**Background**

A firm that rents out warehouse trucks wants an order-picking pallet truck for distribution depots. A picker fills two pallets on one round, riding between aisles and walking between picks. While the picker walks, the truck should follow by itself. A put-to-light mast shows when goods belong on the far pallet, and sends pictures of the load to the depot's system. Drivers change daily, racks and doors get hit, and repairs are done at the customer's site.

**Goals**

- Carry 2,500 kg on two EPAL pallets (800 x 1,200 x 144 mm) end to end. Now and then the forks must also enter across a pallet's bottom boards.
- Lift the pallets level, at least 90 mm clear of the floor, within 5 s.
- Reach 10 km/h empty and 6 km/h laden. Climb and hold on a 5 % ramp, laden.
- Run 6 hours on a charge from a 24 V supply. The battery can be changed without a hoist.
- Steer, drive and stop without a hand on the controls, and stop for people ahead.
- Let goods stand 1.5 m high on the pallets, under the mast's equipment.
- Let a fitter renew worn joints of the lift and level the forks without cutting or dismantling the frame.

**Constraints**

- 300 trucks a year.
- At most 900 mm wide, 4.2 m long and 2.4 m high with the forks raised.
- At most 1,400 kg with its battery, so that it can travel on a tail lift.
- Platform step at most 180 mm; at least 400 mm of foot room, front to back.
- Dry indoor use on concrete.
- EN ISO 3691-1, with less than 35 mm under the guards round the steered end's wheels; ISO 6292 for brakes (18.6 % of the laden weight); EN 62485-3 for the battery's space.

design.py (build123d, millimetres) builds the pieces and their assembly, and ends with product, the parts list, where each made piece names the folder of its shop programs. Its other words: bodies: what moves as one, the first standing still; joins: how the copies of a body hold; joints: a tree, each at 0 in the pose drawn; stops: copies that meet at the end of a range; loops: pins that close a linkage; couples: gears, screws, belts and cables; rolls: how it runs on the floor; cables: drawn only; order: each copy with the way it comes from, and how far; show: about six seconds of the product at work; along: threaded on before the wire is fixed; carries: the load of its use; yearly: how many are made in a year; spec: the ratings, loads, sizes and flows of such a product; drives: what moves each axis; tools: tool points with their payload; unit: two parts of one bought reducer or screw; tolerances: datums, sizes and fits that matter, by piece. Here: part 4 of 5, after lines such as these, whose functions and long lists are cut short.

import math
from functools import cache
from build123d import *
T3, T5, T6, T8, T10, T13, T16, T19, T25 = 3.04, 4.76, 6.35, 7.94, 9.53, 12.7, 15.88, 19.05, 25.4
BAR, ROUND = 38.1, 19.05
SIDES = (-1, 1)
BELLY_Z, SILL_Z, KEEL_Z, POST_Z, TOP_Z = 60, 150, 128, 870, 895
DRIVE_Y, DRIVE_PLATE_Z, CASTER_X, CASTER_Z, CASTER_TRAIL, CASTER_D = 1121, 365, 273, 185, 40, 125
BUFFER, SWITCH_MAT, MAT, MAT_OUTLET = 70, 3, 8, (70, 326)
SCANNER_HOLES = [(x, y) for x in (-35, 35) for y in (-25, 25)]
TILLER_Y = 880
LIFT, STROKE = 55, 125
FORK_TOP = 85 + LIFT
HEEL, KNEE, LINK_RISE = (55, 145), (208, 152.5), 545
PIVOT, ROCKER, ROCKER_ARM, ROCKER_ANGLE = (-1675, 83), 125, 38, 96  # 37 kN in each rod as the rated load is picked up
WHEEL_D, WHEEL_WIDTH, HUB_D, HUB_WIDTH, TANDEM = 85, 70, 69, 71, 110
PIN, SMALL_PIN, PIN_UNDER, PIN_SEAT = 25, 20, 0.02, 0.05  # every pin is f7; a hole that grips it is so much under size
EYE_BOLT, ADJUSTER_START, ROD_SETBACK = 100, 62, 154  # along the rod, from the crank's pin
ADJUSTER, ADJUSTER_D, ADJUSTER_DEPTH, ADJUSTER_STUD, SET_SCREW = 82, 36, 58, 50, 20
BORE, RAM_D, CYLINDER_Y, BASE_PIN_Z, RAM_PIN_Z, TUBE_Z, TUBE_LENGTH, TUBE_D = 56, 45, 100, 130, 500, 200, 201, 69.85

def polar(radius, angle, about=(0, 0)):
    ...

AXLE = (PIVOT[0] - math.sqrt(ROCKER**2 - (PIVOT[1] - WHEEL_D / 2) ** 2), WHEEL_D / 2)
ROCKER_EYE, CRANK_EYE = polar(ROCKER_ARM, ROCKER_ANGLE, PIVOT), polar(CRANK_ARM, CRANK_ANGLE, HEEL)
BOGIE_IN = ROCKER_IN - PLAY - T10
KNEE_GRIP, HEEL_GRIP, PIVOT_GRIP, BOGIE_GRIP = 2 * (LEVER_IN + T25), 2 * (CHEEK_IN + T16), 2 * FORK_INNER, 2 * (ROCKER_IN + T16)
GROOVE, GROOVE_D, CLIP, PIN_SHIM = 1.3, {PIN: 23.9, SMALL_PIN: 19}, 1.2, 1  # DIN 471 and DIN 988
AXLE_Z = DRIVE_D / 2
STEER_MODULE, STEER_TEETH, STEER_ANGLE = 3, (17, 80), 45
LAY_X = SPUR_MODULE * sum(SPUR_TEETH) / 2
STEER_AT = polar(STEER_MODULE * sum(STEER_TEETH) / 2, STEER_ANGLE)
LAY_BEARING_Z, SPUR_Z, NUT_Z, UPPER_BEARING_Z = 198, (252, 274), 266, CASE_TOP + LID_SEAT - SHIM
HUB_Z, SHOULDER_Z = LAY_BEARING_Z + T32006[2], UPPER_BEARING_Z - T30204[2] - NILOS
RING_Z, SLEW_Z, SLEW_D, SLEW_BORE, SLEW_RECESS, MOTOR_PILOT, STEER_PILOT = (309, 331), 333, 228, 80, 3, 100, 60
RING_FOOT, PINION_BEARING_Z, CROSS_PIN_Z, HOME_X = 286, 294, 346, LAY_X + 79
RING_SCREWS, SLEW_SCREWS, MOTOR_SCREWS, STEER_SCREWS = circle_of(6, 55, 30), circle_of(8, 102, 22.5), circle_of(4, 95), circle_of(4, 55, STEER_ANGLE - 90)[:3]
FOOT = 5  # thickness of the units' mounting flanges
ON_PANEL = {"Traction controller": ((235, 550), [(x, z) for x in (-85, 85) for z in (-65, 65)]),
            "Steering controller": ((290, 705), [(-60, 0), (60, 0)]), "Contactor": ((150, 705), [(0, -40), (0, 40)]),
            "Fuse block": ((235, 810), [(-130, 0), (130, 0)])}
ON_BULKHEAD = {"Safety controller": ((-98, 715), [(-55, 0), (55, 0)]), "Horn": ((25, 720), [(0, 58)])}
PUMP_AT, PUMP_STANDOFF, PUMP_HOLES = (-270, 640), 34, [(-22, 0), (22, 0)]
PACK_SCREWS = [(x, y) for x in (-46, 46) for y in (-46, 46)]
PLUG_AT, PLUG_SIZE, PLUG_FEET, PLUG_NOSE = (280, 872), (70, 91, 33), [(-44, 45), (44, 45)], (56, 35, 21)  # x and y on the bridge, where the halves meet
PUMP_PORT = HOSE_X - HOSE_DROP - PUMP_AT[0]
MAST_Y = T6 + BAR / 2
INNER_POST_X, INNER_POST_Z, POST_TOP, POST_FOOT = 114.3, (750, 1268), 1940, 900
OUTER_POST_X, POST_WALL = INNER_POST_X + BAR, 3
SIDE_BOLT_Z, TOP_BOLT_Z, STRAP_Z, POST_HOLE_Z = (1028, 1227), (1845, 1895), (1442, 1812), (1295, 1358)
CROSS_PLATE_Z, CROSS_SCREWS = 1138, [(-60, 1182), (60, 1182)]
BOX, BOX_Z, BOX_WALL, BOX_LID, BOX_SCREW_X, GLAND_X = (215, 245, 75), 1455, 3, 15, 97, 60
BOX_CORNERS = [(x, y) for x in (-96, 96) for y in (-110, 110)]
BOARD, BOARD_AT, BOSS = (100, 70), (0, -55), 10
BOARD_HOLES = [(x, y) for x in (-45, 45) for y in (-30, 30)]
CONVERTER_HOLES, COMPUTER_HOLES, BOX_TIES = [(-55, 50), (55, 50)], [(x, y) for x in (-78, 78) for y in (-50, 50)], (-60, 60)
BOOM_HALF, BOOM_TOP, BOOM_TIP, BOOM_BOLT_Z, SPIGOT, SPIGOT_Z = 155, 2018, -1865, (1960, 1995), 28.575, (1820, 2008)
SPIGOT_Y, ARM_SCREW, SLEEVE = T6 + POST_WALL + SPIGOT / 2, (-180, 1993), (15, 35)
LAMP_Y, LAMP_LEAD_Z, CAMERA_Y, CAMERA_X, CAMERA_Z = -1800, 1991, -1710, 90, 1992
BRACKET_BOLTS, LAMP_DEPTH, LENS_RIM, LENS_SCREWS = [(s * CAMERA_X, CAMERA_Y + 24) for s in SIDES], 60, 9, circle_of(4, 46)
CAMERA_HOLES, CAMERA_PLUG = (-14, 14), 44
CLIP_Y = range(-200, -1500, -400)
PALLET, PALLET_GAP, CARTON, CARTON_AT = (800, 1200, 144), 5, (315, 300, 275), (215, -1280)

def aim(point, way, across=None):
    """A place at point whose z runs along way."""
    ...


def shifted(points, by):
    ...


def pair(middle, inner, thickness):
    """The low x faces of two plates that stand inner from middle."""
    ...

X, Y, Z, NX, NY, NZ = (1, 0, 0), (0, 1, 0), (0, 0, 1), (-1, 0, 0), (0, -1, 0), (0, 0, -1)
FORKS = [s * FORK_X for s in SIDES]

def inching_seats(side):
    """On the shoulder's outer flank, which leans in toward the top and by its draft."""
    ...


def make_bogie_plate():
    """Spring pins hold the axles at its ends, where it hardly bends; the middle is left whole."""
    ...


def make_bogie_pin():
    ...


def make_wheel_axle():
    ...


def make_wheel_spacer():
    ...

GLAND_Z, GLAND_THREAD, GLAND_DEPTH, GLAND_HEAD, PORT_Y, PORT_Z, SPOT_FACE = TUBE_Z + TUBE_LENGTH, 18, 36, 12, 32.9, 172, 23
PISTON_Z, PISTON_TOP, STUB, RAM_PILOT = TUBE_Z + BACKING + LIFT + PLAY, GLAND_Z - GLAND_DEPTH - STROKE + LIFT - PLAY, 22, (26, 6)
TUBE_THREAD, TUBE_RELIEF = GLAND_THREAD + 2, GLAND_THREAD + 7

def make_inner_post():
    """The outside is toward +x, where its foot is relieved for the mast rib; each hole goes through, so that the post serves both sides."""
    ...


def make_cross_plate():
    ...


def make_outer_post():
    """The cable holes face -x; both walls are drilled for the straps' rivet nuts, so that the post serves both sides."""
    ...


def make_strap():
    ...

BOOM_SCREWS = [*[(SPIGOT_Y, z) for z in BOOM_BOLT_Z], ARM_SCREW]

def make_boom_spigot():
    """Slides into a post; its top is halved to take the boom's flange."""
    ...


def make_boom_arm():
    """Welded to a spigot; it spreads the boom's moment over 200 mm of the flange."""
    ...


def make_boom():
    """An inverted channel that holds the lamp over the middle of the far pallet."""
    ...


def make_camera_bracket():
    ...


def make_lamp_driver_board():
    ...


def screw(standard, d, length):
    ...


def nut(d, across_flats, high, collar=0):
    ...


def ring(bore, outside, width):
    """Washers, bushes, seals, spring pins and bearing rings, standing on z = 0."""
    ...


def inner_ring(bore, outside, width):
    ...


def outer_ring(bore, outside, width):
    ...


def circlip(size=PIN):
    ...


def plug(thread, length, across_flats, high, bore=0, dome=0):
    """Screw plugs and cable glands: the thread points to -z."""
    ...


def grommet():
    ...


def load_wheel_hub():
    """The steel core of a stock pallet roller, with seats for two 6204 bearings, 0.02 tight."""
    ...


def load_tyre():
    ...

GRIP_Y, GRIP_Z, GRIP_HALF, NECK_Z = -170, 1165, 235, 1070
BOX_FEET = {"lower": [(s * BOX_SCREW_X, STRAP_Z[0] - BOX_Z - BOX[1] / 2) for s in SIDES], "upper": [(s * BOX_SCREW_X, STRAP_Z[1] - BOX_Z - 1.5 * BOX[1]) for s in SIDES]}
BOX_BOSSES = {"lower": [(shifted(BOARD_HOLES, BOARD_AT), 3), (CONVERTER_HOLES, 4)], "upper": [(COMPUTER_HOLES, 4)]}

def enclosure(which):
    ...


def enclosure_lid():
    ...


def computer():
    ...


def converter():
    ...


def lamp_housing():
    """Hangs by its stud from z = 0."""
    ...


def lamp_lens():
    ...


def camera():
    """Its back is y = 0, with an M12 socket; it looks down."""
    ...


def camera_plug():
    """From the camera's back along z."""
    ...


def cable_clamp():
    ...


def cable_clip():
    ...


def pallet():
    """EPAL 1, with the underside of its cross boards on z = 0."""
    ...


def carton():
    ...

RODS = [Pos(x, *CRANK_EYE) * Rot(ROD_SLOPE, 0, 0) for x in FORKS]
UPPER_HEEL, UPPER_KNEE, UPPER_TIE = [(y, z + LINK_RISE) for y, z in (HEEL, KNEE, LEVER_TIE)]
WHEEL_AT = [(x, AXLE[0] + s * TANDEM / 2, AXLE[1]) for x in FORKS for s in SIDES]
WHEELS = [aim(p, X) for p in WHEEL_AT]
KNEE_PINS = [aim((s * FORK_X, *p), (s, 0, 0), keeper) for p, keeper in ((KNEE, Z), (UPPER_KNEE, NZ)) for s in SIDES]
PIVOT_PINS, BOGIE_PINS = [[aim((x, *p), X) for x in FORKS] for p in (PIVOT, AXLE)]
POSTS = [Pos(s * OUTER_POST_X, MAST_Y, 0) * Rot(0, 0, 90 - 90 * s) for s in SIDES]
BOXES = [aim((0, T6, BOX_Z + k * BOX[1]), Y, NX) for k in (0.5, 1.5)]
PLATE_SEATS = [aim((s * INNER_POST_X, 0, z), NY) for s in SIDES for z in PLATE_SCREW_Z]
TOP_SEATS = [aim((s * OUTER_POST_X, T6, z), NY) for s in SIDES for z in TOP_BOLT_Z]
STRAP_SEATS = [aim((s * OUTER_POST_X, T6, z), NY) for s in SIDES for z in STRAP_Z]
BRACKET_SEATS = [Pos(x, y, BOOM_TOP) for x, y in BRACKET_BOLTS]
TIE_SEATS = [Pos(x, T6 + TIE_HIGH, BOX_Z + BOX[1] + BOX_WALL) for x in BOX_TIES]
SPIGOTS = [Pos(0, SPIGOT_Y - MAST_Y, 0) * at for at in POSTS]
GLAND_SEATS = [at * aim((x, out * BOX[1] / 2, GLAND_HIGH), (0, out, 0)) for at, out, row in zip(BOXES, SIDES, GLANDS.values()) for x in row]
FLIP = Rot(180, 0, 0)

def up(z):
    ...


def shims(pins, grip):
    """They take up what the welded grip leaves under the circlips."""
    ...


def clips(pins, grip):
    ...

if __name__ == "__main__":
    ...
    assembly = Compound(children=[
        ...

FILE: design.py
        # load wheels
        *[Pos(low, *AXLE) * make_bogie_plate() for x in FORKS for low in pair(x, BOGIE_IN, T10)],  # Bogie plate
        *[at * make_bogie_pin() for at in BOGIE_PINS],  # Bogie pin
        *[at * ring(SMALL_PIN + 0.1, 28, PIN_SHIM) for at in shims(BOGIE_PINS, BOGIE_GRIP)],  # Bogie shim
        *[at * circlip(SMALL_PIN) for at in clips(BOGIE_PINS, BOGIE_GRIP)],  # Bogie circlip
        *[at * make_wheel_axle() for at in WHEELS],  # Wheel axle
        *[Pos(low + T10 / 2, AXLE[0] + s * TANDEM / 2, AXLE[1] - 16) * ring(3, 5, 32) for x in FORKS for low in pair(x, BOGIE_IN, T10) for s in SIDES],  # Spring pin
        *[at * load_wheel_hub() for at in WHEELS],  # Load wheel hub
        *[at * load_tyre() for at in WHEELS],  # Load tyre
        *[at * up(z) * outer_ring(20, 47, 14) for at in WHEELS for z in pair(0, HUB_WIDTH / 2 - 14, 14)],  # Wheel bearing outer
        *[at * up(z) * inner_ring(20, 47, 14) for at in WHEELS for z in pair(0, HUB_WIDTH / 2 - 14, 14)],  # Wheel bearing inner
        *[at * up(14 - HUB_WIDTH / 2) * make_wheel_spacer() for at in WHEELS],  # Wheel spacer
        *[at * up(z) * ring(20.1, 28, 2) for at in WHEELS for z in pair(0, HUB_WIDTH / 2, 2)],  # Support ring
        # mast
        *[Pos(s * INNER_POST_X, MAST_Y, 0) * Rot(0, 0, 90 - 90 * s) * make_inner_post() for s in SIDES],  # Inner post
        Pos() * make_cross_plate(),  # Cross plate-1
        *[at * ring(10.5, 20, 2) for at in PLATE_SEATS],  # Plate washer
        *[at * up(2) * screw("ISO7380", 10, 30) for at in PLATE_SEATS],  # Plate screw
        Pos(0, T6 + BAR - 6, CROSS_SCREWS[0][1]) * cable_clamp(),  # Cable clamp-1
        *[aim((x, BAR - 6, z), NY) * screw("ISO7380", 6, 16) for x, z in CROSS_SCREWS],  # Clamp screw
        *[at * make_outer_post() for at in POSTS],  # Outer post
        *[at * aim((POST_WALL - BAR / 2, 0, z), X) * ring(8.4, *SLEEVE) for at in POSTS for z in SIDE_BOLT_Z],  # Post sleeve
        *[at * aim((POST_WALL - BAR / 2 + SLEEVE[1], 0, z), X) * screw("ISO4017", 8, 60) for at in POSTS for z in SIDE_BOLT_Z],  # Post bolt
        *[at * aim((-BAR / 2, 0, z), NX) * grommet() for at in POSTS for z in POST_HOLE_Z],  # Grommet
        *[up(z) * make_strap() for z in STRAP_Z],  # Strap
        *[at * up(-14) * ring(6, 9, 14) for at in STRAP_SEATS],  # Rivet nut
        *[at * up(T3) * ring(6.4, 18, 1.6) for at in STRAP_SEATS],  # Strap washer
        *[at * up(T3 + 1.6) * screw("ISO4017", 6, 16) for at in STRAP_SEATS],  # Strap bolt
        BOXES[0] * enclosure("lower"),  # Lower box-1
        BOXES[1] * enclosure("upper"),  # Upper box-1
        *[aim((s * BOX_SCREW_X, T6 - T3, z), NY) * screw("ISO7380", 6, 12) for s in SIDES for z in STRAP_Z],  # Box screw
        *[at * screw("ISO4017", 6, 16) for at in TIE_SEATS],  # Box tie
        *[at * up(-2 * BOX_WALL) * FLIP * nut(6, 10, 5.2, 1.8) for at in TIE_SEATS],  # Box tie nut
        *[at * plug(12, 8, 15, 3.5, 6.2, 22) for at in GLAND_SEATS],  # Cable gland
        *[at * up(-BOX_WALL - 5) * nut(12, 17, 5) for at in GLAND_SEATS],  # Gland nut
        BOXES[0] * Pos(*BOARD_AT, BOSS) * make_lamp_driver_board(),  # Lamp driver board-1
        *[BOXES[0] * Pos(x, y, BOSS + 1.6) * screw("ISO7380", 3, 8) for x, y in shifted(BOARD_HOLES, BOARD_AT)],  # Board screw
        BOXES[0] * Pos(0, CONVERTER_HOLES[0][1], BOSS) * converter(),  # Converter-1
        BOXES[1] * up(BOSS) * computer(),  # Computer-1
        *[at * Pos(x, y, BOSS + 2) * screw("ISO7380", 4, 8) for at, feet in zip(BOXES, (CONVERTER_HOLES, COMPUTER_HOLES)) for x, y in feet],  # Module screw
        *[at * up(BOX[2] + BOX_LID) * FLIP * enclosure_lid() for at in BOXES],  # Box lid
        *[at * Pos(x, y, BOX[2] + BOX_LID) * screw("ISO4762", 4, 25) for at in BOXES for x, y in BOX_CORNERS],  # Box lid screw
        # boom
        *[at * make_boom_spigot() for at in SPIGOTS],  # Boom spigot
        *[Pos(x, 0, 0) * make_boom_arm() for x in pair(0, BOOM_HALF - T3 - T13, T13)],  # Boom arm
        *[at * ring(10.5, 30, 2.5) for at in TOP_SEATS],  # Spigot washer
        *[at * up(2.5) * screw("ISO4017", 10, 30) for at in TOP_SEATS],  # Spigot bolt, thread lock
        Pos() * make_boom(),  # Boom-1
        *[aim((s * BOOM_HALF, y, z), (s, 0, 0)) * screw("ISO7380", 8, 16) for s in SIDES for y, z in BOOM_SCREWS],  # Boom screw, thread lock
        *[Pos(0, y, BOOM_TOP - T3) * FLIP * cable_clip() for y in CLIP_Y],  # Cable clip
        Pos() * make_camera_bracket(),  # Camera bracket-1
        aim((0, CAMERA_Y + T3, LAMP_LEAD_Z), Y) * grommet(),  # Grommet-5
        *[at * screw("ISO4017", 6, 16) for at in BRACKET_SEATS],  # Bracket bolt
        *[at * up(-2 * T3) * FLIP * nut(6, 10, 5.2, 1.8) for at in BRACKET_SEATS],  # Bracket nut
        *[Pos(s * CAMERA_X, CAMERA_Y, CAMERA_Z) * camera() for s in SIDES],  # Camera
        *[aim((s * CAMERA_X + x, CAMERA_Y + T3, CAMERA_Z), Y) * screw("ISO7380", 4, 8) for s in SIDES for x in CAMERA_HOLES],  # Camera screw
        *[aim((s * CAMERA_X, CAMERA_Y, CAMERA_Z), Y) * camera_plug() for s in SIDES],  # Camera plug
        Pos(0, LAMP_Y, BOOM_TOP - T3) * lamp_housing(),  # Line lamp-1
        Pos(0, LAMP_Y, BOOM_TOP - T3 - LAMP_DEPTH) * lamp_lens(),  # Lamp lens-1
        *[aim((x, LAMP_Y + y, BOOM_TOP - T3 - LAMP_DEPTH - LENS_RIM), NZ) * screw("ISO4762", 4, 16) for x, y in LENS_SCREWS],  # Lens screw
        Pos(0, LAMP_Y, BOOM_TOP) * nut(10, 16, 8.4, 3),  # Lamp nut-1
        # load
        *[Pos(0, -PALLET_GAP - PALLET[1] * (k + 0.5), FORK_TOP) * pallet() for k in range(2)],  # Pallet
        Pos(*CARTON_AT, FORK_TOP + 44) * carton(),  # Carton-1
    ])


# ---------------------------------------------------------------- the product
BLACK, RED, ZINC, STEEL, ALU = "#232326 paint", "#d8301c plastic", "zinc steel", "steel", "aluminium"
S235, S355, C45, ALLOY, CASE_STEEL = "mild steel S235", "structural steel S355", "steel C45", "alloy steel 42CrMo4", "case-hardening steel 16MnCr5"
PITCH = {3: 0.5, 4: 0.7, 6: 1, 8: 1.25, 10: 1.5}


def made(material, finish, *names):
    return {name: {"folder": name.lower().replace(" ", "_"), "material": material, "finish": finish} for name in names}


def standard(bought, *names, **more):
    return {name: {"bought": bought, **more} for name in names}


def unit(bought, finish, grams, material="steel", **more):
    return {"bought": bought, "finish": finish, "grams": grams, "material": material, **more}


def tapped(d, starts, way, depth, pitch=None, male=False):
    return [{"male": male, "d": d, "pitch": pitch or PITCH[d], "from": list(p), "to": [a + depth * w for a, w in zip(p, way)]} for p in starts]


def male(d, pitch, depth, way=NZ, start=(0, 0, 0)):
    return tapped(d, [start], way, depth, pitch, True)


def box_threads(which):
    return (tapped(6, [(x, y, 0) for x, y in BOX_FEET[which]], Z, 11) + tapped(4, [(x, y, BOX[2]) for x, y in BOX_CORNERS], NZ, 14)
            + [t for points, d in BOX_BOSSES[which] for t in tapped(d, [(x, y, BOSS) for x, y in points], NZ, 8)])


TRACTION = "AC traction motor 24 V 2.2 kW 2600 rpm, 26 N m peak, with spring-applied brake 50 N m and encoder"
GEARMOTOR = "brushless steering servo motor 24 V 400 W 3000 rpm with gear head 45:1 and encoder"
BEVEL = "spiral bevel gearbox set 8:36, module 4, case hardened, lapped pair"
SLEWING = "sealed four-point slewing ring bearing 80 x 228 x 35"
CASTER = "sprung stabiliser castor 125 x 50, polyurethane, 400 kg"
TILLER = "steering tiller head 24 V, CAN, self-centring, with two-channel angle sensor, travel and lift controls and display"
TYRE = "press-on tyre 230 x 75 x 190, cast polyurethane 92 Shore A on a steel band, 1400 kg"
CONNECTOR = "two-pole battery connector 350 A for 50 mm2, socket on a mounting plate and plug with pull handle"
LOAD_WHEEL = "pallet truck roller 85 x 70, cast polyurethane 92 Shore A bonded to a steel core with seats for 6204, 700 kg"
LAMP = "blue LED line lamp 24 V 18 W"
ENCLOSURE = "polycarbonate enclosure 215 x 245 x 90, IP65, with brass inserts"

pieces = {
    **made(S235, BLACK, "Belly plate", "Operator wall", "Battery wall", "Bulkhead", "Corner post", "Bridge", "Caster shelf", "Skirt", "Bumper", "Toe plate", "Hood hoop", "Cover post",
           "Deck post", "Tiller post", "Switch tab", "Nose plate", "Battery door", "Floor plate", "Pump bracket", "Inner post", "Cross plate", "Outer post", "Cylinder base", "Cylinder tube",
           "Battery guide", "Ledge", "Service cover", "Keeper post", "Plug cover", "Plug wall", "Cable stay"),
    **made(S355, BLACK, "Keel", "Cylinder keel", "Side plate", "Drive plate", "Back plate", "Fork", "Fork tip", "Cheek", "Cross beam", "Ram lug", "Rocker lug", "Crank plate",
           "Link plate", "Lever tie", "Push rod", "Rod neck", "Rod eye", "Left rocker plate", "Right rocker plate", "Bogie plate", "Cross member", "Mast rib", "Battery bar"),
    **made(S355, "grey paint", "Gear lid", "Drive rim"),
    **made(S235, ZINC, "Strap", "Roller stub", "Fork stub", "Pin keeper"),
    **made(S235, STEEL, "Wheel spacer"),
    **made(C45, STEEL, "End washer", "Ring gear"),
    **made(C45, "chrome", "Ram"),
    **made(ALLOY, STEEL, "Knee pin", "Heel pin", "Cylinder pin", "Pivot pin", "Crank pin", "Rod pin", "Bogie pin", "Wheel axle", "Wheel shaft", "Rod adjuster"),
    **made(CASE_STEEL, STEEL, "Spur gear", "Motor pinion", "Steering pinion"),
    **made("cast iron", "grey paint", "Gear case", "Bearing cap"),
    **made("cast iron", STEEL, "Piston"),
    **made("aluminium 5052-H32", ALU, "Controller panel", "Boom", "Camera bracket"),
    **made("aluminium 6061-T6", ALU, "Cylinder gland"),
    **made(S355, ZINC, "Boom spigot", "Boom arm"),
    **made("ABS", RED, "Backrest", "Left shoulder cover", "Right shoulder cover", "Deck", "Hood"),
    **made("acetal (POM)", "black plastic", "Roller", "Guide pad"),
    **made("rubber", "black rubber", "Mat"),
    **made("foam", "#303034 plastic", "Back pad"),
    **made("FR4", "green plastic", "Lamp driver board"),
    **standard("ISO7380 M3x8", "Board screw"),
    **standard("ISO7380 M4x8", "Module screw", "Camera screw"),
    **standard("ISO7380 M6x12", "Door screw", "Service screw", "Box screw", "Unit screw", "Cover screw", "Stay screw", finish=ZINC),
    **standard("ISO7380 M6x16", "Scanner screw", finish=ZINC),
    **standard("ISO7380 M6x16", "Clamp screw", finish="blackened steel"),
    **standard("ISO7380 M6x20", "Pad screw", finish=ZINC),
    **standard("ISO7380 M8x12", "Nose screw"),
    **standard("ISO7380 M8x16", "Buffer screw", "Pump screw, thread lock", "Pump bracket screw, thread lock", "Boom screw, thread lock"),
    **standard("ISO7380 M10x30", "Plate screw", finish=ZINC),
    **standard("ISO10642 M8x16", "Bar screw"),
    **standard("ISO10642 M8x20", "Roller screw, thread lock"),
    **standard("ISO4762 M4x16", "Lens screw", finish=ZINC),
    **standard("ISO4762 M4x25", "Box lid screw"),
    **standard("ISO4762 M6x16", "Pack screw"),
    **standard("ISO4762 M8x20", "Panel screw", "Tiller screw", "Keeper screw, thread lock"),
    **standard("ISO4762 M8x25", "Cap screw", "Steering screw"),
    **standard("ISO4762 M8x35", "Lid screw"),
    **standard("ISO4762 M10x25", "Caster screw, thread lock", "End screw, thread lock"),
    **standard("ISO4762 M10x30", "Motor screw"),
    **standard("ISO4762 M10x40", "Slewing screw"),
    **standard("ISO4762 M10x70", "Ring screw, thread lock"),
    **standard("ISO4762 M12x45", "Ledge screw"),
    **standard("ISO4026 M8x8", "Adjuster screw, thread lock", "Tray screw, thread lock"),
    **standard("ISO4017 M6x16", "Box tie", "Bracket bolt", "Strap bolt"),
    **standard("ISO4017 M8x60", "Post bolt"),
    **standard("ISO4017 M10x30", "Spigot bolt, thread lock"),
    **standard("ISO4017 M12x25", "Wheel bolt"),
    **standard("ISO7040 M6", "Box tie nut", "Bracket nut"),
    **standard("ISO7040 M10", "Lamp nut"),
    **standard("ISO7089 M8", "Bulkhead washer"),
    **standard("ISO7089 M10", "Plate washer"),
    **standard("ISO7089 M12", "Ledge washer"),
    **standard("ISO2338 8x24", "Lid dowel"),
    **standard("BEARING 6204", "Wheel bearing outer", "Wheel bearing inner"),
    **standard("GLAND M12", "Cable gland"),
    **standard("ORING 148.7x3", "Cap O-ring", material="rubber NBR"),
    **{f"Wheel-side bearing {part}": unit("tapered roller bearing 32008, 40 x 68 x 19", STEEL, grams) for part, grams in (("cup", 90), ("cone", 180))},
    **{f"{name} bearing {part}": unit("tapered roller bearing 32006, 30 x 55 x 17", STEEL, grams) for name in ("Cap-side", "Lower layshaft") for part, grams in (("cup", 58), ("cone", 112))},
    **{f"Upper layshaft bearing {part}": unit("tapered roller bearing 30204, 20 x 47 x 15.25, packed with EP2 grease", STEEL, grams) for part, grams in (("cup", 45), ("cone", 80))},
    **standard("ball bearing 6008-2RS, 40 x 68 x 15", "Pinion bearing outer", "Pinion bearing inner", finish=STEEL, material="steel", grams=95),
    **standard("wrapped PTFE-lined bush 25 x 28 x 25", "Crank bush", "Link bush", "Rocker bush", finish="bronze", material="bronze", grams=24),
    **standard("wrapped PTFE-lined bush 20 x 23 x 15", "Bogie bush", finish="bronze", material="bronze", grams=11),
    **standard("wrapped PTFE-lined bush 20 x 23 x 30", "Eye bush", finish="bronze", material="bronze", grams=23),
    **standard("circlip DIN 471 25 x 1.2", "Cylinder circlip", "Heel circlip", "Pivot circlip", finish="blackened steel", material="spring steel", grams=2, flexible=True),
    **standard("circlip DIN 471 20 x 1.2", "Bogie circlip", finish="blackened steel", material="spring steel", grams=1.3, flexible=True),
    **standard("circlip DIN 472 68 x 2.5", "Pinion bearing circlip", finish="blackened steel", material="spring steel", grams=22, flexible=True),
    **standard("shim ring DIN 988 25 x 35 x 1, thickness picked at assembly", "Cylinder shim", "Heel shim", "Pivot shim", finish=STEEL, material="steel", grams=3.7),
    "Bogie shim": unit("shim ring DIN 988 20 x 28 x 1, thickness picked at assembly", STEEL, 2.4),
    **{name: unit("washer ISO 7093 M6", ZINC, 3) for name in ("Cover washer", "Strap washer")},
    "Spigot washer": unit("washer ISO 7093 M10", ZINC, 12),
    "Post sleeve": unit("steel spacer sleeve 8.4 x 15 x 35", ZINC, 33),
    "Rivet nut": unit("flush knurled blind rivet nut M6, 9 x 14", ZINC, 4, threads=tapped(6, [(0, 0, 0)], Z, 14)),  # drawn without its bulge
    "Gland nut": unit("gland lock nut M12 x 1.5", "grey plastic", 1, "PA6", threads=tapped(12, [(0, 0, 0)], Z, 5, 1.5)),
    "Support ring": unit("support ring DIN 988 20 x 28 x 2", STEEL, 5),
    "Pinion shim": unit("shim ring DIN 988 45 x 55 x 0.5, thickness picked at assembly", STEEL, 3),  # sets the pinion's mounting distance
    "Layshaft shim": unit("shim ring DIN 988 37 x 47 x 0.5, thickness picked at assembly", STEEL, 2.5),  # sets the layshaft's end play
    "Pinion nut": unit("self-locking shaft nut KMK 6, M30 x 1.5", STEEL, 50, threads=tapped(30, [(0, 0, 0)], Z, 9, 1.5)),
    "Backlash shim": unit("shim ring 38 x 48 x 0.5, thickness picked at assembly", STEEL, 2.6),
    "End play shim": unit("shim ring DIN 988 30 x 42 x 0.5, thickness picked at assembly", STEEL, 2.7),
    "Spring pin": unit("spring pin ISO 8752 5 x 32", "blackened steel", 3),
    "Pinion pin": unit("spring pin ISO 8752 8 x 36", "blackened steel", 8),
    "Crown key": unit("parallel key DIN 6885 A 10 x 8 x 63", STEEL, 38),
    "Spur key": unit("parallel key DIN 6885 A 8 x 7 x 45", STEEL, 19),
    "Eye bolt": unit("eye bolt DIN 444 B M24 x 100, 8.8, eye 25 U7", ZINC, 490, threads=male(24, 3, 60, NY, (0, 60 - EYE_BOLT, 0))),
    "Oil plug": unit("screw plug DIN 910 M12 x 1.5 with seal", ZINC, 20, threads=male(12, 1.5, 12)),
    "Breather plug": unit("filler plug M12 x 1.5 with seal and sintered breather", "brass", 18, "brass", threads=male(12, 1.5, 12)),
    "Hose elbow": unit("adjustable elbow G1/4 to M14 x 1.5 with hose-burst valve", ZINC, 90, threads=male(13.157, 1.337, 11) + male(14, 1.5, 10, NY, (0, 24, 16))),
    "Hose end": unit("swept 90 degree hose end DN 6, swivel nut M14 x 1.5, crimped to the hose", ZINC, 85, threads=tapped(14, [(0, 0, 0)], NZ, 10, 1.5)),
    "Shaft seal": unit("radial shaft seal 48 x 62 x 8", "black rubber", 20, "rubber NBR"),
    "Piston seal": unit("polyurethane piston seal 56 x 46 x 7", "blue plastic", 7, "TPU"),
    "Wiper": unit("metal-cased polyurethane wiper 45 x 55 x 7/10", "blue plastic", 16, "TPU"),
    "Rod guide ring": unit("split guide ring 45 x 48 x 14.8, PTFE with bronze", "bronze", 9, "PTFE", flexible=True),
    "Piston guide ring": unit("split guide ring 53 x 56 x 9.5, PTFE with bronze", "bronze", 7, "PTFE", flexible=True),
    "Grease retainer": unit("Nilos ring 30204 AV", ZINC, 4),
    "Stay clip": unit("rubber-lined P-clip DIN 3016 for 6 mm", ZINC, 6),
    "Hatch trim": unit("clip-on edge trim with steel core, for 6 mm plate, 280 long", "black rubber", 25, "rubber EPDM"),
    "Vent trim": unit("clip-on edge trim with steel core, for 6 mm plate, 196 long", "black rubber", 18, "rubber EPDM"),
    "Grommet": unit("cable grommet 6 x 12", "black rubber", 1, "rubber EPDM"),
    "Cable bush": unit("ribbed push-in cable bush 40 x 34 x 20", "black rubber", 9, "rubber EPDM"),
    "Floor buffer": unit("rubber buffer 70 x 70, M8 both ends", "black rubber", 330, "rubber NR", threads=tapped(8, [(0, 0, 0)], Z, 14) + tapped(8, [(0, 0, BUFFER)], NZ, 14)),
    "Traction motor stator": unit(TRACTION, "dark grey paint", 15000),
    "Traction motor rotor": unit(TRACTION, STEEL, 8000),
    "Brake": unit(TRACTION, ZINC, 7000),
    "Brake disc": unit(TRACTION, "dark grey paint", 500),
    "Traction encoder": unit(TRACTION, "black plastic", 150, "PA6"),
    "Steering gearmotor": unit(GEARMOTOR, "#66707a paint", 6500),
    "Steering gearmotor shaft": unit(GEARMOTOR, STEEL, 400),
    "Crown wheel": unit(BEVEL, STEEL, 2200),
    "Bevel pinion": unit(BEVEL, STEEL, 640, threads=male(30, 1.5, SHOULDER_Z - NUT_Z + 2, start=(0, 0, SHOULDER_Z))),
    "Drive tyre": unit(TYRE, "#b5651d plastic", 940, "TPU"),
    "Tyre band": unit(TYRE, STEEL, 1800),
    "Load wheel hub": unit(LOAD_WHEEL, STEEL, 1280),
    "Load tyre": unit(LOAD_WHEEL, "#b5651d plastic", 165, "TPU"),  # cast polyurethane, as the drive tyre
    "Slewing inner ring": unit(SLEWING, STEEL, 2700),
    "Slewing outer ring": unit(SLEWING, STEEL, 5600, threads=tapped(10, [(x, y, 32) for x, y in SLEW_SCREWS], NZ, 32)),
    "Caster base": unit(CASTER, ZINC, 1200),
    "Caster fork": unit(CASTER, ZINC, 2200),
    "Caster wheel": unit(CASTER, "#b5651d plastic", 1800),
    "Pump manifold": unit("power pack manifold with gear pump 5.3 l/min, relief valve 160 bar, check valve, 24 V lowering valve and pressure-compensated lowering flow regulator 7 l/min", ALU, 3200, "aluminium",
                          threads=tapped(8, [(x, 0, z) for x, z in PUMP_HOLES], Y, 16) + [t for s in SIDES for t in tapped(6, [(x, 55 + y, 28 * s) for x, y in PACK_SCREWS], (0, 0, -s), 14)]
                          + male(14, 1.5, 10, NX, (PUMP_PORT, 55, 0))),
    "Pump motor": unit("power pack motor 24 V 2.2 kW with suppressor", "brass", 7500),
    "Oil tank": unit("power pack tank 1.5 l with breather, filled", "#e8e8d8 plastic", 1600, "HDPE"),
    "Battery": unit("lead-acid traction battery 24 V 420 Ah, 12 cells in a steel tray, with single-point watering and a cleat for its leads", "#4a4f55 paint", 350000),
    "Battery roller": unit("sealed needle track roller NATR 20 PP, 20 x 47 x 25", STEEL, 250),
    "Traction controller": unit("AC motor controller 24 V 350 A, CAN", "black plastic", 2200, "aluminium"),
    "Steering controller": unit("steering motor controller 24 V 50 A, CAN, with two-channel safe torque off", "black plastic", 800, "aluminium"),
    "Contactor": unit("line and pump contactor pair 24 V 250 A; the pump contactor and the steering tap lie behind the line contactor", "#b9b2a0 plastic", 900, "PA6"),
    "Fuse block": unit("fuse block with minus bar and fuses 250, 160, 30, 10 and 10 A", "#8a2020 plastic", 520, "PA6"),
    "Safety controller": unit("two-channel safety and follow controller 24 V 6 W, CAN, with outputs for contactors, steering enable, brake, valve and horn", "yellow plastic", 600, "PA6"),
    "Wall junction": unit("ten-port junction box M12, 24 V 10 A", "yellow plastic", 250, "PA6"),
    "Horn": unit("disc horn 24 V 36 W", ZINC, 300),
    "Battery socket": unit(CONNECTOR, "grey plastic", 300, "PA6"),
    "Battery plug": unit(CONNECTOR, "grey plastic", 320, "PA6"),
    "Safety scanner": unit("safety laser scanner 24 V 4 W", "yellow paint", 700, "aluminium", threads=tapped(6, [(x, y, 0) for x, y in SCANNER_HOLES], Z, 13)),
    "Emergency stop button": unit("emergency stop button M22, two NC contacts", "red plastic", 45, "PA6", threads=male(22, 1, 22)),
    "Key switch": unit("two-pole key switch M22 24 V 10 A", "black plastic", 45, "PA6", threads=male(22, 1, 22)),
    "Inching button": unit("flush push button M22 24 V", "black plastic", 30, "PA6", threads=male(22, 1, 22)),
    "Button gasket": unit("panel gasket 22 x 29 x 1", "black rubber", 0.4, "rubber EPDM"),
    **{name: unit("panel nut M22 x 1", "black plastic", 3, "PA6", threads=tapped(22, [(0, 0, 0)], Z, 5, 1)) for name in ("Switch nut", "Button nut")},
    "Lift limit switch": unit("inductive proximity switch M12 x 45, 24 V, 8 mm range", "brass", 25, "brass", threads=male(12, 1, 45, Z)),
    "Floor switch": unit("two-channel pressure-sensitive switching mat 24 V, 3 mm, cut to size, on above 150 N", "black rubber", 1300, "PVC"),
    "Steering home switch": unit("inductive proximity switch M12 x 90, 24 V, 4 mm range", "brass", 45, "brass", threads=male(12, 1, 90, Z)),
    "Sensor nut": unit("thin lock nut M12 x 1", "brass", 4, "brass", threads=tapped(12, [(0, 0, 0)], Z, 4, 1)),
    "Tiller base": unit(TILLER, "#232326 plastic", 2200, "aluminium"),
    "Tiller handle": unit(TILLER, "#232326 plastic", 2400, "PA6"),
    "Tiller display": unit(TILLER, "#dcdcdc plastic", 150, "PC"),
    "Document sleeve": unit("self-adhesive document sleeve A5", "#dedcec plastic", 20, "PVC"),
    "Cable clip": unit("self-adhesive cable clip 24 x 6", "white plastic", 2, "PA6"),
    "Cable clamp": unit("two-way cable clamp bar with brass inserts", "black plastic", 35, "PA6", threads=tapped(6, [(x, 0, 0) for x, _ in CROSS_SCREWS], Y, 12)),
    "Lower box": unit(ENCLOSURE + ", base with feet", "#c4c2c8 plastic", 620, "PC", threads=box_threads("lower")),
    "Upper box": unit(ENCLOSURE + ", base", "#c4c2c8 plastic", 620, "PC", threads=box_threads("upper")),
    "Box lid": unit(ENCLOSURE + ", lid", "#c4c2c8 plastic", 260, "PC"),
    "Converter": unit("DC converter 24 V to 24 V 40 W, stabilised", ALU, 260, "aluminium"),
    "Computer": unit("fanless computer 24 V 15 W with wireless client, relay output and two PoE ports", "black paint", 950, "aluminium"),
    "Camera": unit("PoE camera 3 W with lens", "black paint", 70, "aluminium", threads=tapped(4, [(x, 0, 0) for x in CAMERA_HOLES], NY, 8) + male(12, 1, 8, NY, (0, 13, 0))),
    "Camera plug": unit("moulded M12 X-coded plug of a network lead", "black plastic", 15, "PA6", threads=tapped(12, [(0, 0, 5)], Z, 8, 1)),
    "Line lamp": unit(LAMP, "#10186a paint", 520, "aluminium", threads=male(10, 1.5, 20, Z) + tapped(4, [(x, y, -LAMP_DEPTH) for x, y in LENS_SCREWS], Z, 10)),
    "Lamp lens": unit(LAMP, "#58c8ff plastic", 90, "PC"),
    "Pallet": unit("EPAL 1 pallet 800 x 1200", "pine", 25000, "pine", prop=True),
    "Carton": unit("carton of goods", "#e4dfe6 paint", 8000, "card", prop=True),
}

pieces["Cylinder tube"]["threads"] = tapped(60, [(0, 0, GLAND_Z)], NZ, TUBE_THREAD, 2)
pieces["Cylinder gland"]["threads"] = male(60, 2, GLAND_THREAD - 4, start=(0, 0, GLAND_Z - 4))
pieces["Piston"]["threads"] = tapped(24, [(0, 0, PISTON_TOP - RAM_PILOT[1] - 1)], NZ, STUB - RAM_PILOT[1] + 1, 1.5)
pieces["Rod adjuster"]["threads"] = tapped(24, [(0, 0, 0)], Z, ADJUSTER_DEPTH - 5, 3) + male(24, 2, ADJUSTER_STUD - 4, start=(0, 0, ADJUSTER + ADJUSTER_STUD))
pieces["Push rod"]["threads"] = tapped(24, [(0, -ROD_SETBACK, 0)], NY, ADJUSTER_STUD + 5, 2)
pieces["Ram"]["threads"] = male(24, 1.5, STUB - RAM_PILOT[1] - 3, start=(0, 0, PISTON_TOP - RAM_PILOT[1] - 3))


def some(name, count, batch=0):
    """The names of that batch of a piece's copies."""
    return [f"{name}-{batch * count + k + 1}" for k in range(count)]


def one(*names):
    return [f"{name}-1" for name in names]


def batch(k, **counts):
    return [copy for name, count in counts.items() for copy in some(name.replace("_", " "), count, k)]


HANDS = list(enumerate(("left", "right")))
bodies = {
    "chassis": one("Belly plate"),
    "gear case": one("Gear case", "Shaft seal", "Wheel-side bearing cup", "Cap-side bearing cup", "Bearing cap", "Cap O-ring", "Pinion shim", "Lower layshaft bearing cup",
                     "Upper layshaft bearing cup", "Layshaft shim", "Gear lid", "Ring gear", "Pinion bearing outer", "Pinion bearing circlip", "Slewing inner ring")
    + batch(0, Cap_screw=8, Oil_plug=1, Breather_plug=1, Lid_dowel=2, Lid_screw=8) + some("Ring screw, thread lock", 6),
    "drive wheel": one("Wheel shaft", "Wheel-side bearing cone", "Cap-side bearing cone", "Backlash shim", "Crown wheel", "End play shim", "End washer", "End screw, thread lock",
                       "Drive rim", "Tyre band", "Drive tyre") + batch(0, Crown_key=2, Wheel_bolt=5),
    "layshaft": one("Bevel pinion", "Lower layshaft bearing cone", "Spur key", "Spur gear", "Pinion nut", "Grease retainer", "Upper layshaft bearing cone"),
    "traction rotor": one("Motor pinion", "Traction motor rotor", "Brake disc", "Pinion pin", "Pinion bearing inner"),
    "steering pinion": one("Steering pinion", "Steering gearmotor shaft") + ["Pinion pin-2"],
    "tiller": one("Tiller handle", "Tiller display"),
    "battery plug": one("Battery plug"),
    "cylinder": one("Cylinder base", "Cylinder tube", "Cylinder gland", "Rod guide ring", "Wiper", "Hose elbow") + ["Hose end-2"],
    "ram": one("Ram", "Piston", "Piston seal", "Piston guide ring"),
    "carriage": one("Back plate", "Cross beam", "Cross plate", "Cable clamp", "Lower box", "Upper box", "Lamp driver board", "Converter", "Computer", "Boom", "Camera bracket",
                    "Line lamp", "Lamp lens", "Lamp nut", "Carton")
    + batch(0, Fork=2, Fork_tip=2, Cheek=4, Mast_rib=2, Ram_lug=2, Rocker_lug=4, Guide_pad=2, Pad_screw=4, Roller=8, Fork_stub=8, Heel_pin=4, Heel_shim=8, Heel_circlip=8, Pivot_pin=2,
            Pivot_shim=4, Pivot_circlip=4, Inner_post=2, Plate_washer=4, Plate_screw=4, Clamp_screw=2, Outer_post=2, Post_sleeve=4, Post_bolt=4, Rivet_nut=4, Grommet=5, Strap=2, Strap_washer=4, Strap_bolt=4, Box_screw=4,
            Box_tie=2, Box_tie_nut=2, Cable_gland=5, Gland_nut=5, Board_screw=4, Module_screw=6, Box_lid=2, Box_lid_screw=8, Boom_spigot=2, Boom_arm=2, Spigot_washer=4,
            Bracket_bolt=2, Bracket_nut=2, Camera=2, Camera_screw=4, Camera_plug=2, Lens_screw=4, Cable_clip=4, Pallet=2) + batch(1, Cylinder_pin=1, Cylinder_shim=2, Cylinder_circlip=2)
    + some("Spigot bolt, thread lock", 4) + some("Boom screw, thread lock", 6) + some("Roller screw, thread lock", 8),
}
for k, hand in HANDS:
    bodies[f"{hand} caster"] = batch(k, Caster_fork=1)
    bodies[f"{hand} caster wheel"] = batch(k, Caster_wheel=1)
    bodies[f"{hand} crank"] = batch(k, Crank_plate=2, Lever_tie=1, Crank_bush=6)
    bodies[f"{hand} link"] = batch(k, Link_plate=2, Link_bush=4) + batch(k + 2, Lever_tie=1)
    bodies[f"{hand} rod"] = batch(k, Push_rod=1, Rod_neck=1, Rod_eye=1, Eye_bush=2, Eye_bolt=1, Rod_adjuster=1, Crank_pin=1) + some("Adjuster screw, thread lock", 1, k)
    bodies[f"{hand} rocker"] = batch(k, Left_rocker_plate=1, Right_rocker_plate=1, Rocker_bush=2, Bogie_bush=2, Rod_pin=1)
    bodies[f"{hand} bogie"] = batch(k, Bogie_plate=2, Bogie_pin=1, Bogie_shim=2, Bogie_circlip=2, Wheel_axle=2, Spring_pin=4, Wheel_bearing_inner=4, Wheel_spacer=2, Support_ring=4)
for k in range(4):
    bodies[f"load wheel {k + 1}"] = batch(k, Load_wheel_hub=1, Load_tyre=1, Wheel_bearing_outer=2)


def join(kind, copies, *others):
    return [[copy, other, kind] for copy in copies for other in others]


def alternate(kind, copies, others):
    """Each copy to the others in turn."""
    return [[copy, others[k % len(others)], kind] for k, copy in enumerate(copies)]


SIDE_PLATES, KEELS = some("Side plate", 2), some("Keel", 2) + some("Cylinder keel", 2)
joins = [
    *join("weld", KEELS, *one("Belly plate", "Operator wall", "Cross member")), *join("weld", some("Keel", 2), "Bulkhead-1"), *join("weld", some("Cylinder keel", 2), "Battery wall-1"),
    ["Cross member-1", "Operator wall-1", "weld"], *alternate("weld", some("Keeper post", 4), some("Keel", 2)), ["Cable stay-1", "Toe plate-1", "weld"],
    *join("weld", one("Plug cover", "Plug wall"), "Bridge-1"), ["Plug wall-1", "Plug cover-1", "weld"], ["Hatch trim-1", "Bridge-1", "clamp"], ["Vent trim-1", "Battery wall-1", "clamp"],
    *join("weld", one("Operator wall", "Battery wall", "Bulkhead"), "Belly plate-1"),
    *join("weld", one("Belly plate", "Operator wall", "Battery wall", "Bulkhead", "Bridge", "Skirt") + some("Hood hoop", 2), *SIDE_PLATES),
    *alternate("weld", some("Corner post", 2) + some("Caster shelf", 2) + some("Ledge", 2), SIDE_PLATES),
    *join("weld", ["Bridge-1", "Ledge-3", *some("Caster shelf", 2), *some("Battery guide", 2, 1)], "Bulkhead-1"), *join("weld", ["Bridge-1", *some("Battery guide", 2)], "Battery wall-1"),
    *join("weld", ["Ledge-1", "Ledge-2", "Ledge-4", "Bumper-1"], "Skirt-1"), ["Toe plate-1", "Bumper-1", "weld"],
    *join("weld", some("Cover post", 8) + one("Switch tab"), "Operator wall-1"), *join("weld", some("Deck post", 4) + some("Tiller post", 4), "Bridge-1"),
    *join("weld", some("Fork", 2) + some("Cheek", 4) + some("Ram lug", 2), "Back plate-1"), *join("weld", ["Cheek-2", "Cheek-3", *some("Ram lug", 2)], "Cross beam-1"),
    *join("weld", some("Mast rib", 2), "Back plate-1"), *alternate("weld", some("Mast rib", 2), ["Cheek-2", "Cheek-3"]),
    *join("weld", some("Inner post", 2), "Cross plate-1"), ["Cylinder tube-1", "Cylinder base-1", "weld"], *alternate("weld", some("Boom arm", 2), some("Boom spigot", 2)),
    ["Wiper-1", "Cylinder gland-1", "press"], ["Rod guide ring-1", "Cylinder gland-1", "snap"], ["Piston guide ring-1", "Piston-1", "snap"],
    *join("glue", one("Mat", "Floor plate"), "Floor switch-1"),  # with an adhesive that stays elastic
    ["Back pad-1", "Operator wall-1", "glue"], ["Document sleeve-1", "Backrest-1", "glue"], *join("glue", some("Cable clip", 4), "Boom-1"),
    *join("rests", some("Battery roller", 8), "Battery-1"),
    *join("rests", some("Pallet", 2), *some("Fork", 2)), *join("rests", one("Carton"), *some("Pallet", 2)),
    *[[copy, f"{wall}-1", "press"] for copy, wall in zip(some("Cable bush", 9), 2 * ["Operator wall"] + 2 * ["Battery wall"] + 2 * ["Bulkhead"] + 3 * ["Drive plate"])],
    *[[copy, f"Outer post-{k // 2 + 1}", "crimp"] for k, copy in enumerate(some("Rivet nut", 4))],
    ["Tyre band-1", "Drive rim-1", "press"],
    *join("press", one("Shaft seal", "Wheel-side bearing cup", "Lower layshaft bearing cup") + some("Lid dowel", 2), "Gear case-1"),
    *join("press", one("Wheel-side bearing cone", "Cap-side bearing cone"), "Wheel shaft-1"),
    *join("press", one("Lower layshaft bearing cone", "Upper layshaft bearing cone"), "Bevel pinion-1"),
    ["Cap-side bearing cup-1", "Bearing cap-1", "press"], ["Upper layshaft bearing cup-1", "Gear lid-1", "press"], ["Pinion bearing outer-1", "Ring gear-1", "press"],
    ["Pinion pin-1", "Motor pinion-1", "press"], ["Pinion pin-2", "Steering pinion-1", "press"], ["Pinion bearing circlip-1", "Ring gear-1", "snap"],
    *[[clip, f"{name} pin-{k // 2 + 1}", "snap"] for name, count in (("Cylinder", 4), ("Heel", 8), ("Pivot", 4), ("Bogie", 4)) for k, clip in enumerate(some(f"{name} circlip", count))],
    *[[copy, f"Outer post-{k // 2 + 1}", "snap"] for k, copy in enumerate(some("Grommet", 4))], ["Grommet-5", "Camera bracket-1", "snap"],
]
for k, _ in HANDS:
    cranks, links, bogies = (some(f"{name} plate", 2, k) for name in ("Crank", "Link", "Bogie"))
    rockers = batch(k, Left_rocker_plate=1, Right_rocker_plate=1)
    joins += [
        *join("weld", batch(k, Fork_tip=1, Cheek=2, Rocker_lug=2), f"Fork-{k + 1}"), *join("weld", batch(k, Push_rod=1, Rod_eye=1), f"Rod neck-{k + 1}"),
        *join("weld", cranks, f"Lever tie-{k + 1}"), *join("weld", links, f"Lever tie-{k + 3}"),
        *alternate("press", batch(k, Crank_bush=6), cranks), *alternate("press", batch(k, Link_bush=4), links), *alternate("press", batch(k, Rocker_bush=2, Bogie_bush=2), rockers),
        *join("press", batch(k, Eye_bush=2), f"Rod eye-{k + 1}"), *join("press", rockers, f"Rod pin-{k + 1}"), [f"Crank pin-{k + 1}", f"Eye bolt-{k + 1}", "press"],
        *[[pin, other, "press"] for n, pin in enumerate(some("Spring pin", 4, k)) for other in (bogies[n // 2], f"Wheel axle-{2 * k + n % 2 + 1}")],
    ]
for k in range(4):
    joins += join("press", some("Wheel bearing outer", 2, k), f"Load wheel hub-{k + 1}")


def hinge(name, on, moves, at, axis=X, **more):
    return {"name": name, "type": "hinge", "on": on, "moves": moves, "at": list(at), "axis": list(axis), **more}

joints = [
    hinge("steering", "chassis", "gear case", (0, DRIVE_Y, SLEW_Z + 15), Z, range=[-90, 90]),
    hinge("steering pinion", "chassis", "steering pinion", (STEER_AT[0], DRIVE_Y + STEER_AT[1], 410), Z),
    hinge("traction", "gear case", "drive wheel", (0, DRIVE_Y, AXLE_Z)),
    hinge("layshaft", "gear case", "layshaft", (LAY_X, DRIVE_Y, SPUR_Z[0]), Z),
    hinge("traction rotor", "gear case", "traction rotor", (0, DRIVE_Y, PINION_BEARING_Z + 7), Z),
    hinge("tiller", "chassis", "tiller", (0, TILLER_Y, NECK_Z - 30), Z, range=[-60, 60], holds_by="hand"),
    {"name": "battery plug", "type": "slide", "on": "chassis", "moves": "battery plug", "at": [PLUG_AT[0], PLUG_AT[1] + PLUG_NOSE[1] / 2, TOP_Z + FOOT + PLUG_SIZE[2] / 2], "axis": list(NY),
     "range": [0, PLUG_NOSE[1] - 5], "comes_out": True},
    hinge("cylinder", "chassis", "cylinder", (0, CYLINDER_Y, BASE_PIN_Z)),
    {"name": "lift", "type": "slide", "on": "cylinder", "moves": "ram", "at": [0, CYLINDER_Y, GLAND_Z], "axis": list(Z), "range": [-LIFT, STROKE - LIFT]},
    hinge("ram head", "ram", "carriage", (0, CYLINDER_Y, RAM_PIN_Z)),
]
loops = []
for (k, hand), x, s in zip(HANDS, FORKS, SIDES):
    joints += [
        hinge(f"{hand} caster", "chassis", f"{hand} caster", (s * CASTER_X, DRIVE_Y, 160), Z),
        hinge(f"{hand} caster wheel", f"{hand} caster", f"{hand} caster wheel", (s * CASTER_X, DRIVE_Y - CASTER_TRAIL, CASTER_D / 2)),
        hinge(f"{hand} crank", "chassis", f"{hand} crank", (x, *KNEE)),
        hinge(f"{hand} link", "chassis", f"{hand} link", (x, *UPPER_KNEE)),
        hinge(f"{hand} rod", f"{hand} crank", f"{hand} rod", (x, *CRANK_EYE)),
        hinge(f"{hand} rocker", "carriage", f"{hand} rocker", (x, *PIVOT)),
        hinge(f"{hand} bogie", f"{hand} rocker", f"{hand} bogie", (x, *AXLE), range=[-45, 28], holds_by="load"),  # swings free on the floor; the range is what the stroke asks of it
        *[hinge(f"load wheel {n + 1}", f"{hand} bogie", f"load wheel {n + 1}", WHEEL_AT[n]) for n in (2 * k, 2 * k + 1)],
    ]
    loops += [{"between": [f"{hand} {a}", b], "at": [x, *at], "axis": list(X)} for a, b, at in (("crank", "carriage", HEEL), ("link", "carriage", UPPER_HEEL), ("rod", f"{hand} rocker", ROCKER_EYE))]


# ---------------------------------------------------------------- order of assembly
def put(copies, way=None, travel=0):
    copies = [copies] if isinstance(copies, str) else list(copies)
    return {"put": copies, "from": list(way), "travel": travel} if way else {"put": copies}


def along(copies, *moves):
    """Several straight moves, as way and length, from the place outward."""
    return {**put(copies), "path": [[w * length for w in way] for way, length in moves]}


def opposed(copies, travel):
    """Copies that come in turn from -x and +x."""
    return [put(copies[0::2], NX, travel), put(copies[1::2], X, travel)]


def group(name, *steps):
    return {"group": name, "steps": list(steps)}


def pinned(name, k, way, reach, *out):
    """A pin pushed straight in from way, then its shims and circlips: the near ones from there too, the far ones by the moves out, or else from the other side."""
    steps, back = [put(f"{name} pin-{k + 1}", way, reach)], [-w for w in way]
    for kind in ("shim", "circlip"):
        near, far = some(f"{name} {kind}", 2, k)[::-1 if way == X else 1]
        steps += [put(near, way, reach), along(far, (back, 16), *out) if out else put(far, back, reach)]
    return steps


def rollers(k, way, piece, *entry):
    """Four stubs, each put in with the roller that it carries; way leads from their wall."""
    steps = []
    for n in range(4 * k, 4 * k + 4):
        name = f"{piece.lower()} {n % 8 + 1}"
        steps += [group(name, put(f"{'Fork' if n < 8 else 'Roller'} stub-{n % 8 + 1}"), put(f"{piece}-{n % 8 + 1}", [-w for w in way], 35)), along("@" + name, *entry)]
    return steps


def roller_screws(k, *moves):
    return along(some("Roller screw, thread lock", 4, k), *moves)


def lever_group(name, plates, tie, bush_copies):
    return group(name, put(plates[0]), put(tie, X, 120), put(plates[1], X, 120), *opposed(bush_copies, 40))


def fork_linkage(k, hand):
    wheels = [group(f"load wheel {n + 1}", put(batch(n, Load_wheel_hub=1, Load_tyre=1)),
                    put(batch(2 * n, Wheel_bearing_outer=1, Wheel_bearing_inner=1), NX, 40), put(f"Wheel spacer-{n + 1}", X, 80),
                    put(batch(2 * n + 1, Wheel_bearing_outer=1, Wheel_bearing_inner=1), X, 40)) for n in (2 * k, 2 * k + 1)]
    plates, pins, rings = some("Bogie plate", 2, k), some("Spring pin", 4, k), some("Support ring", 4, k)
    ahead, under = [(RODS[k] * aim((0, 0, 0), way)).z_axis.direction for way in (Y, NZ)]
    return [
        *wheels,
        group(f"{hand} bogie", put(plates[0]), put(some("Wheel axle", 2, k), X, 120), put(pins[:2], Z, 80), put(rings[0::2], X, 120),
              *[put("@" + wheel["group"], X, 120) for wheel in wheels], put(rings[1::2], X, 40), put(plates[1], X, 40), put(pins[2:], Z, 80)),
        lever_group(f"{hand} crank", some("Crank plate", 2, k), f"Lever tie-{k + 1}", some("Crank bush", 6, k)),
        *[group(f"rocker plate {n}", put(f"{side} rocker plate-{k + 1}"), put([f"Rocker bush-{n}", f"Bogie bush-{n}"], way, 40))
          for n, side, way in ((2 * k + 1, "Left", NX), (2 * k + 2, "Right", X))],
        group(f"{hand} linkage", put(f"Rod neck-{k + 1}"), put(f"Rod eye-{k + 1}", X, 120), put(f"Push rod-{k + 1}", Y, 60), *opposed(some("Eye bush", 2, k), 40),
              put(f"Rod adjuster-{k + 1}", ahead, 80), put(f"Eye bolt-{k + 1}", ahead, 80), put(f"Adjuster screw, thread lock-{k + 1}", under, 30),
              put(f"@{hand} crank", Y, 150), put(f"Crank pin-{k + 1}", X, 100),
              put(f"Rod pin-{k + 1}", X, 160), *opposed([f"@rocker plate {2 * k + n}" for n in (1, 2)], 60),  # pressed on over two mandrels in their bushes
              put(f"@{hand} bogie", NZ, 160), *pinned("Bogie", k, X, 160)),
        lever_group(f"{hand} link", some("Link plate", 2, k), f"Lever tie-{k + 3}", some("Link bush", 4, k)),
    ]


DOWN, RISE = (NZ, 900), (Z, 1400)
order = [
    put("Belly plate-1"), put(KEELS, Z, 200), *opposed(some("Keeper post", 4), 60), put("Cross member-1", NY, 200),
    put("Operator wall-1", Z, 800), put("Battery wall-1", Z, 200), put(some("Battery guide", 2), Y, 300), put("Bulkhead-1", Y, 100),
    along(some("Battery guide", 2, 1), (NY, 20), (X, 800)), put(some("Cover post", 8), NY, 300), put("Switch tab-1", NY, 300),
    *opposed(SIDE_PLATES, 100), put(some("Corner post", 2), NY, 100), put(some("Caster shelf", 2), Y, 400), put("Bridge-1", Z, 500),
    put(some("Deck post", 4) + some("Tiller post", 4), Z, 500), put("Skirt-1", Y, 400), along(some("Ledge", 4), (Z, 90), (Y, 500)), put("Bumper-1", Y, 300), put("Toe plate-1", NZ, 100),
    put("Cable stay-1", Z, 900), put("Plug cover-1", Z, 100), put("Plug wall-1", Z, 100),
    put(some("Hood hoop", 2), Y, 500), along("Drive plate-1", (Z, 45), (Y, 500)), along(some("Ledge washer", 8), (Z, 30), (Y, 500)), along(some("Ledge screw", 8), (Z, 60), (Y, 500)),
    put(some("Stay clip", 2), NY, 40), put(some("Stay screw", 2), NY, 40), along("Vent trim-1", (Z, 20), (NY, 60)), put("Hatch trim-1", NY, 120),
    *rollers(2, Y, "Battery roller", (Y, 35), (Z, 100), (NX, 900)), roller_screws(2, (NY, 25), RISE),
    *rollers(3, NY, "Battery roller", (NY, 35), (Z, 100), (NX, 900)), roller_screws(3, (Y, 25), DOWN),
    along(some("Cable bush", 2), (Y, 25), RISE), along(some("Cable bush", 2, 1), (NY, 25), RISE), along(some("Cable bush", 2, 2), (Y, 25), DOWN),
    along(some("Cable bush", 2, 3), (Z, 25), (Y, 80), RISE), put("Cable bush-9", Z, 1100),
    # electrics and pump
    along("Controller panel-1", (Y, 20), (NX, 100), (Y, 80), RISE), *[along(some(name, 4), (Y, 30), (NX, 100), (Y, 60), RISE) for name in ("Bulkhead washer", "Panel screw")],
    along(one(*ON_PANEL, *ON_BULKHEAD), (Y, 80), RISE), put("Wall junction-1", NY, 300),
    along(some("Unit screw", 13), (Y, 110), RISE), put(["Unit screw-14", "Unit screw-15"], NY, 300),
    group("power pack", put("Pump manifold-1"), put("Pump motor-1", Z, 40), put(some("Pack screw", 4), Z, 200), put("Oil tank-1", NZ, 40), put(some("Pack screw", 4, 1), NZ, 220),
          put("Pump bracket-1", NY, 60), put(some("Pump screw, thread lock", 2), NY, 60)),
    along("@power pack", (Y, 65), (X, 100), RISE), along(some("Bulkhead washer", 4, 1), (Y, 110), RISE), along(some("Pump bracket screw, thread lock", 4), (Y, 110), RISE),
    along("Hose end-1", (X, 15), (Y, 80), RISE),
    along("Safety scanner-1", (Z, 5), (NY, 160), DOWN), put(some("Scanner screw", 4), NZ, 60), put("Nose plate-1", Y, 60), put(some("Nose screw", 4), Y, 60),
    along("Lift limit switch-1", (NX, 40), (NY, 300)), along("Sensor nut-1", (NX, 50), (NY, 300)),
    # drive unit
    group("bearing cap", put("Bearing cap-1"), put("Cap O-ring-1", NX, 40), put("Cap-side bearing cup-1", NX, 40), put("Oil plug-1", X, 40)),
    group("layshaft", put("Bevel pinion-1"), put("Lower layshaft bearing cone-1", Z, 120), put("Spur key-1", X, 30), put("Spur gear-1", Z, 100), put("Pinion nut-1", Z, 40),
          put("Grease retainer-1", Z, 30), put("Upper layshaft bearing cone-1", Z, 30)),
    group("gear lid", put("Gear lid-1"), put("Layshaft shim-1", NZ, 30), put("Upper layshaft bearing cup-1", NZ, 30)),
    group("ring gear", put("Ring gear-1"), put(one("Pinion bearing outer", "Pinion bearing inner"), NZ, 40), put("Pinion bearing circlip-1", NZ, 40)),
    group("drive wheel", put("Drive rim-1"), put(one("Tyre band", "Drive tyre"), NX, 100)),
    group("gearbox", put("Gear case-1"), put("Shaft seal-1", X, 180), put("Wheel-side bearing cup-1", X, 180), put("Wheel shaft-1", NX, 220), put("Wheel-side bearing cone-1", X, 180),
          put("Backlash shim-1", X, 180), along("Crown key-1", (Y, 6), (X, 160)), along("Crown key-2", (NY, 6), (X, 160)), put("Crown wheel-1", X, 160), put("End play shim-1", X, 120),
          put("Cap-side bearing cone-1", X, 90), put("End washer-1", X, 80), put("End screw, thread lock-1", X, 90),
          put("@bearing cap", X, 90), put(some("Cap screw", 8), X, 80), put("Pinion shim-1", Z, 100), put("Lower layshaft bearing cup-1", Z, 100), put("@layshaft", Z, 160),
          put(some("Lid dowel", 2), Z, 40), put("@gear lid", Z, 40), put(some("Lid screw", 8) + one("Breather plug"), Z, 60),
          put("@ring gear", Z, 40), put(one("Slewing inner ring", "Slewing outer ring"), Z, 40), put(some("Ring screw, thread lock", 6), Z, 100), put("@drive wheel", NX, 160), put(some("Wheel bolt", 5), NX, 120)),
    put("@gearbox", NZ, 400), put(some("Slewing screw", 8), Z, 950),
    put(batch(0, Caster_base=1, Caster_fork=1, Caster_wheel=1), NZ, 220), put(batch(1, Caster_base=1, Caster_fork=1, Caster_wheel=1), NZ, 220), put(some("Caster screw, thread lock", 8), NZ, 240),
    group("traction motor", put(one("Traction motor stator", "Traction motor rotor", "Brake", "Brake disc", "Traction encoder")), put("Motor pinion-1", NZ, 80), put("Pinion pin-1", X, 140)),
    group("steering motor", put(one("Steering gearmotor", "Steering gearmotor shaft")), put("Steering pinion-1", NZ, 80), put("Pinion pin-2", (*polar(1, STEER_ANGLE), 0), 100)),
    put("@traction motor", Z, 1100), put(some("Motor screw", 4), Z, 950), put("@steering motor", Z, 1100), put(some("Steering screw", 3), Z, 950), put("Steering home switch-1", Z, 1000),
    put("Sensor nut-2", Z, 1000),
    # lift
    group("gland", put("Cylinder gland-1"), put("Rod guide ring-1", Z, 40), put("Wiper-1", Z, 40)),
    group("ram", put("Piston-1"), put("Piston seal-1", Z, 30), put("Piston guide ring-1", NZ, 30), put("Ram-1", Z, 30)),
    group("cylinder", put("Cylinder base-1"), put("Cylinder tube-1", Z, 40), put("Hose elbow-1", Y, 40), put("Hose end-2", NZ, 30), put("@ram", Z, 140), put("@gland", Z, 200)),
    along("@cylinder", (Z, 100), (NY, 300)), *pinned("Cylinder", 0, X, 460),
    *[group(f"{hand} shoulder", put(f"{hand.title()} shoulder cover-1"), *[put(some(name, 2, k), out, 60) for name in ("Button gasket", "Inching button")],
            along(some("Button nut", 2, k), (-out, 45), (NZ, 80)))
      for (k, hand), out in zip(HANDS, (inching_seats(s)[0].z_axis.direction for s in SIDES))],
    put("Backrest-1", NY, 260), put("@left shoulder", NY, 260), put("@right shoulder", NY, 260), put(some("Cover washer", 8), NY, 100), put(some("Cover screw", 8), NY, 100),
    put("Document sleeve-1", NY, 100),
    *fork_linkage(*HANDS[0]), *fork_linkage(*HANDS[1]),
    group("carriage", put("Back plate-1"), put(some("Fork", 2), NZ, 100), put(some("Cheek", 4), NZ, 850), put("Cross beam-1", Y, 150), put(some("Ram lug", 2) + some("Mast rib", 2), Y, 150),
          put(some("Rocker lug", 4), NZ, 100), put(some("Fork tip", 2), NY, 60), put(some("Guide pad", 2), Y, 160), put(some("Pad screw", 4), NY, 60),
          *rollers(0, X, "Roller", (NZ, 100)), roller_screws(0, (NX, 25), (NZ, 100)), *rollers(1, NX, "Roller", (NZ, 100)), roller_screws(1, (X, 25), (NZ, 100)),
          put("@left linkage", NZ, 200), put("@right linkage", NZ, 200), put("@left link", Y, 200), put("@right link", Y, 200),
          *[step for k, way in enumerate((NX, X)) for name, n, out in (("Pivot", k, NZ), ("Heel", k, Y), ("Heel", k + 2, Y)) for step in pinned(name, n, way, 280, (out, 300))]),
    # the last five pins go straight in through the side plates' windows
    put("@carriage", NY, 400), *pinned("Cylinder", 1, X, 460),
    *[group(f"knee pin {n + 1}", put(f"Knee pin-{n + 1}"), put(f"Pin keeper-{n + 1}", at.x_axis.direction, 40)) for n, at in enumerate(KNEE_PINS)],
    *[put(f"@knee pin {n + 1}", at.z_axis.direction, 280) for n, at in enumerate(KNEE_PINS)], *opposed(some("Keeper screw, thread lock", 4), 200),
    *opposed(some("Service cover", 2), 60), put(some("Service screw", 6), NX, 60), put(some("Service screw", 6, 1), X, 60),
    # platform, battery and covers
    put(some("Floor buffer", 4), Z, 1300), put(some("Buffer screw", 4), NZ, 60), put("Floor plate-1", Z, 1300), put(some("Buffer screw", 4, 1), Z, 1300),
    put("Floor switch-1", Z, 1300), put("Mat-1", Z, 1300),
    put(some("Emergency stop button", 2), Y, 100), along("Back pad-1", (Y, 60), RISE), put("Battery-1", X, 850),
    along("Battery socket-1", (Y, 20), (Z, 500)), put(["Unit screw-16", "Unit screw-17"], Z, 500), along("Battery plug-1", (NY, 240), (Z, 500)),
    *opposed(some("Battery bar", 2), 60), *[put(some(name, 2, k), way, 60) for name in ("Bar screw", "Tray screw, thread lock") for k, way in enumerate((NX, X))],
    *opposed(some("Battery door", 2), 60), put(some("Door screw", 6), NX, 60), put(some("Door screw", 6, 1), X, 60),
    group("deck", put("Deck-1"), put(["Emergency stop button-3", "Key switch-1"], Z, 80), put(some("Switch nut", 2), NZ, 120)),
    put("@deck", Z, 500), put(some("Cover washer", 4, 2), Z, 400), put(some("Cover screw", 4, 2), Z, 400),
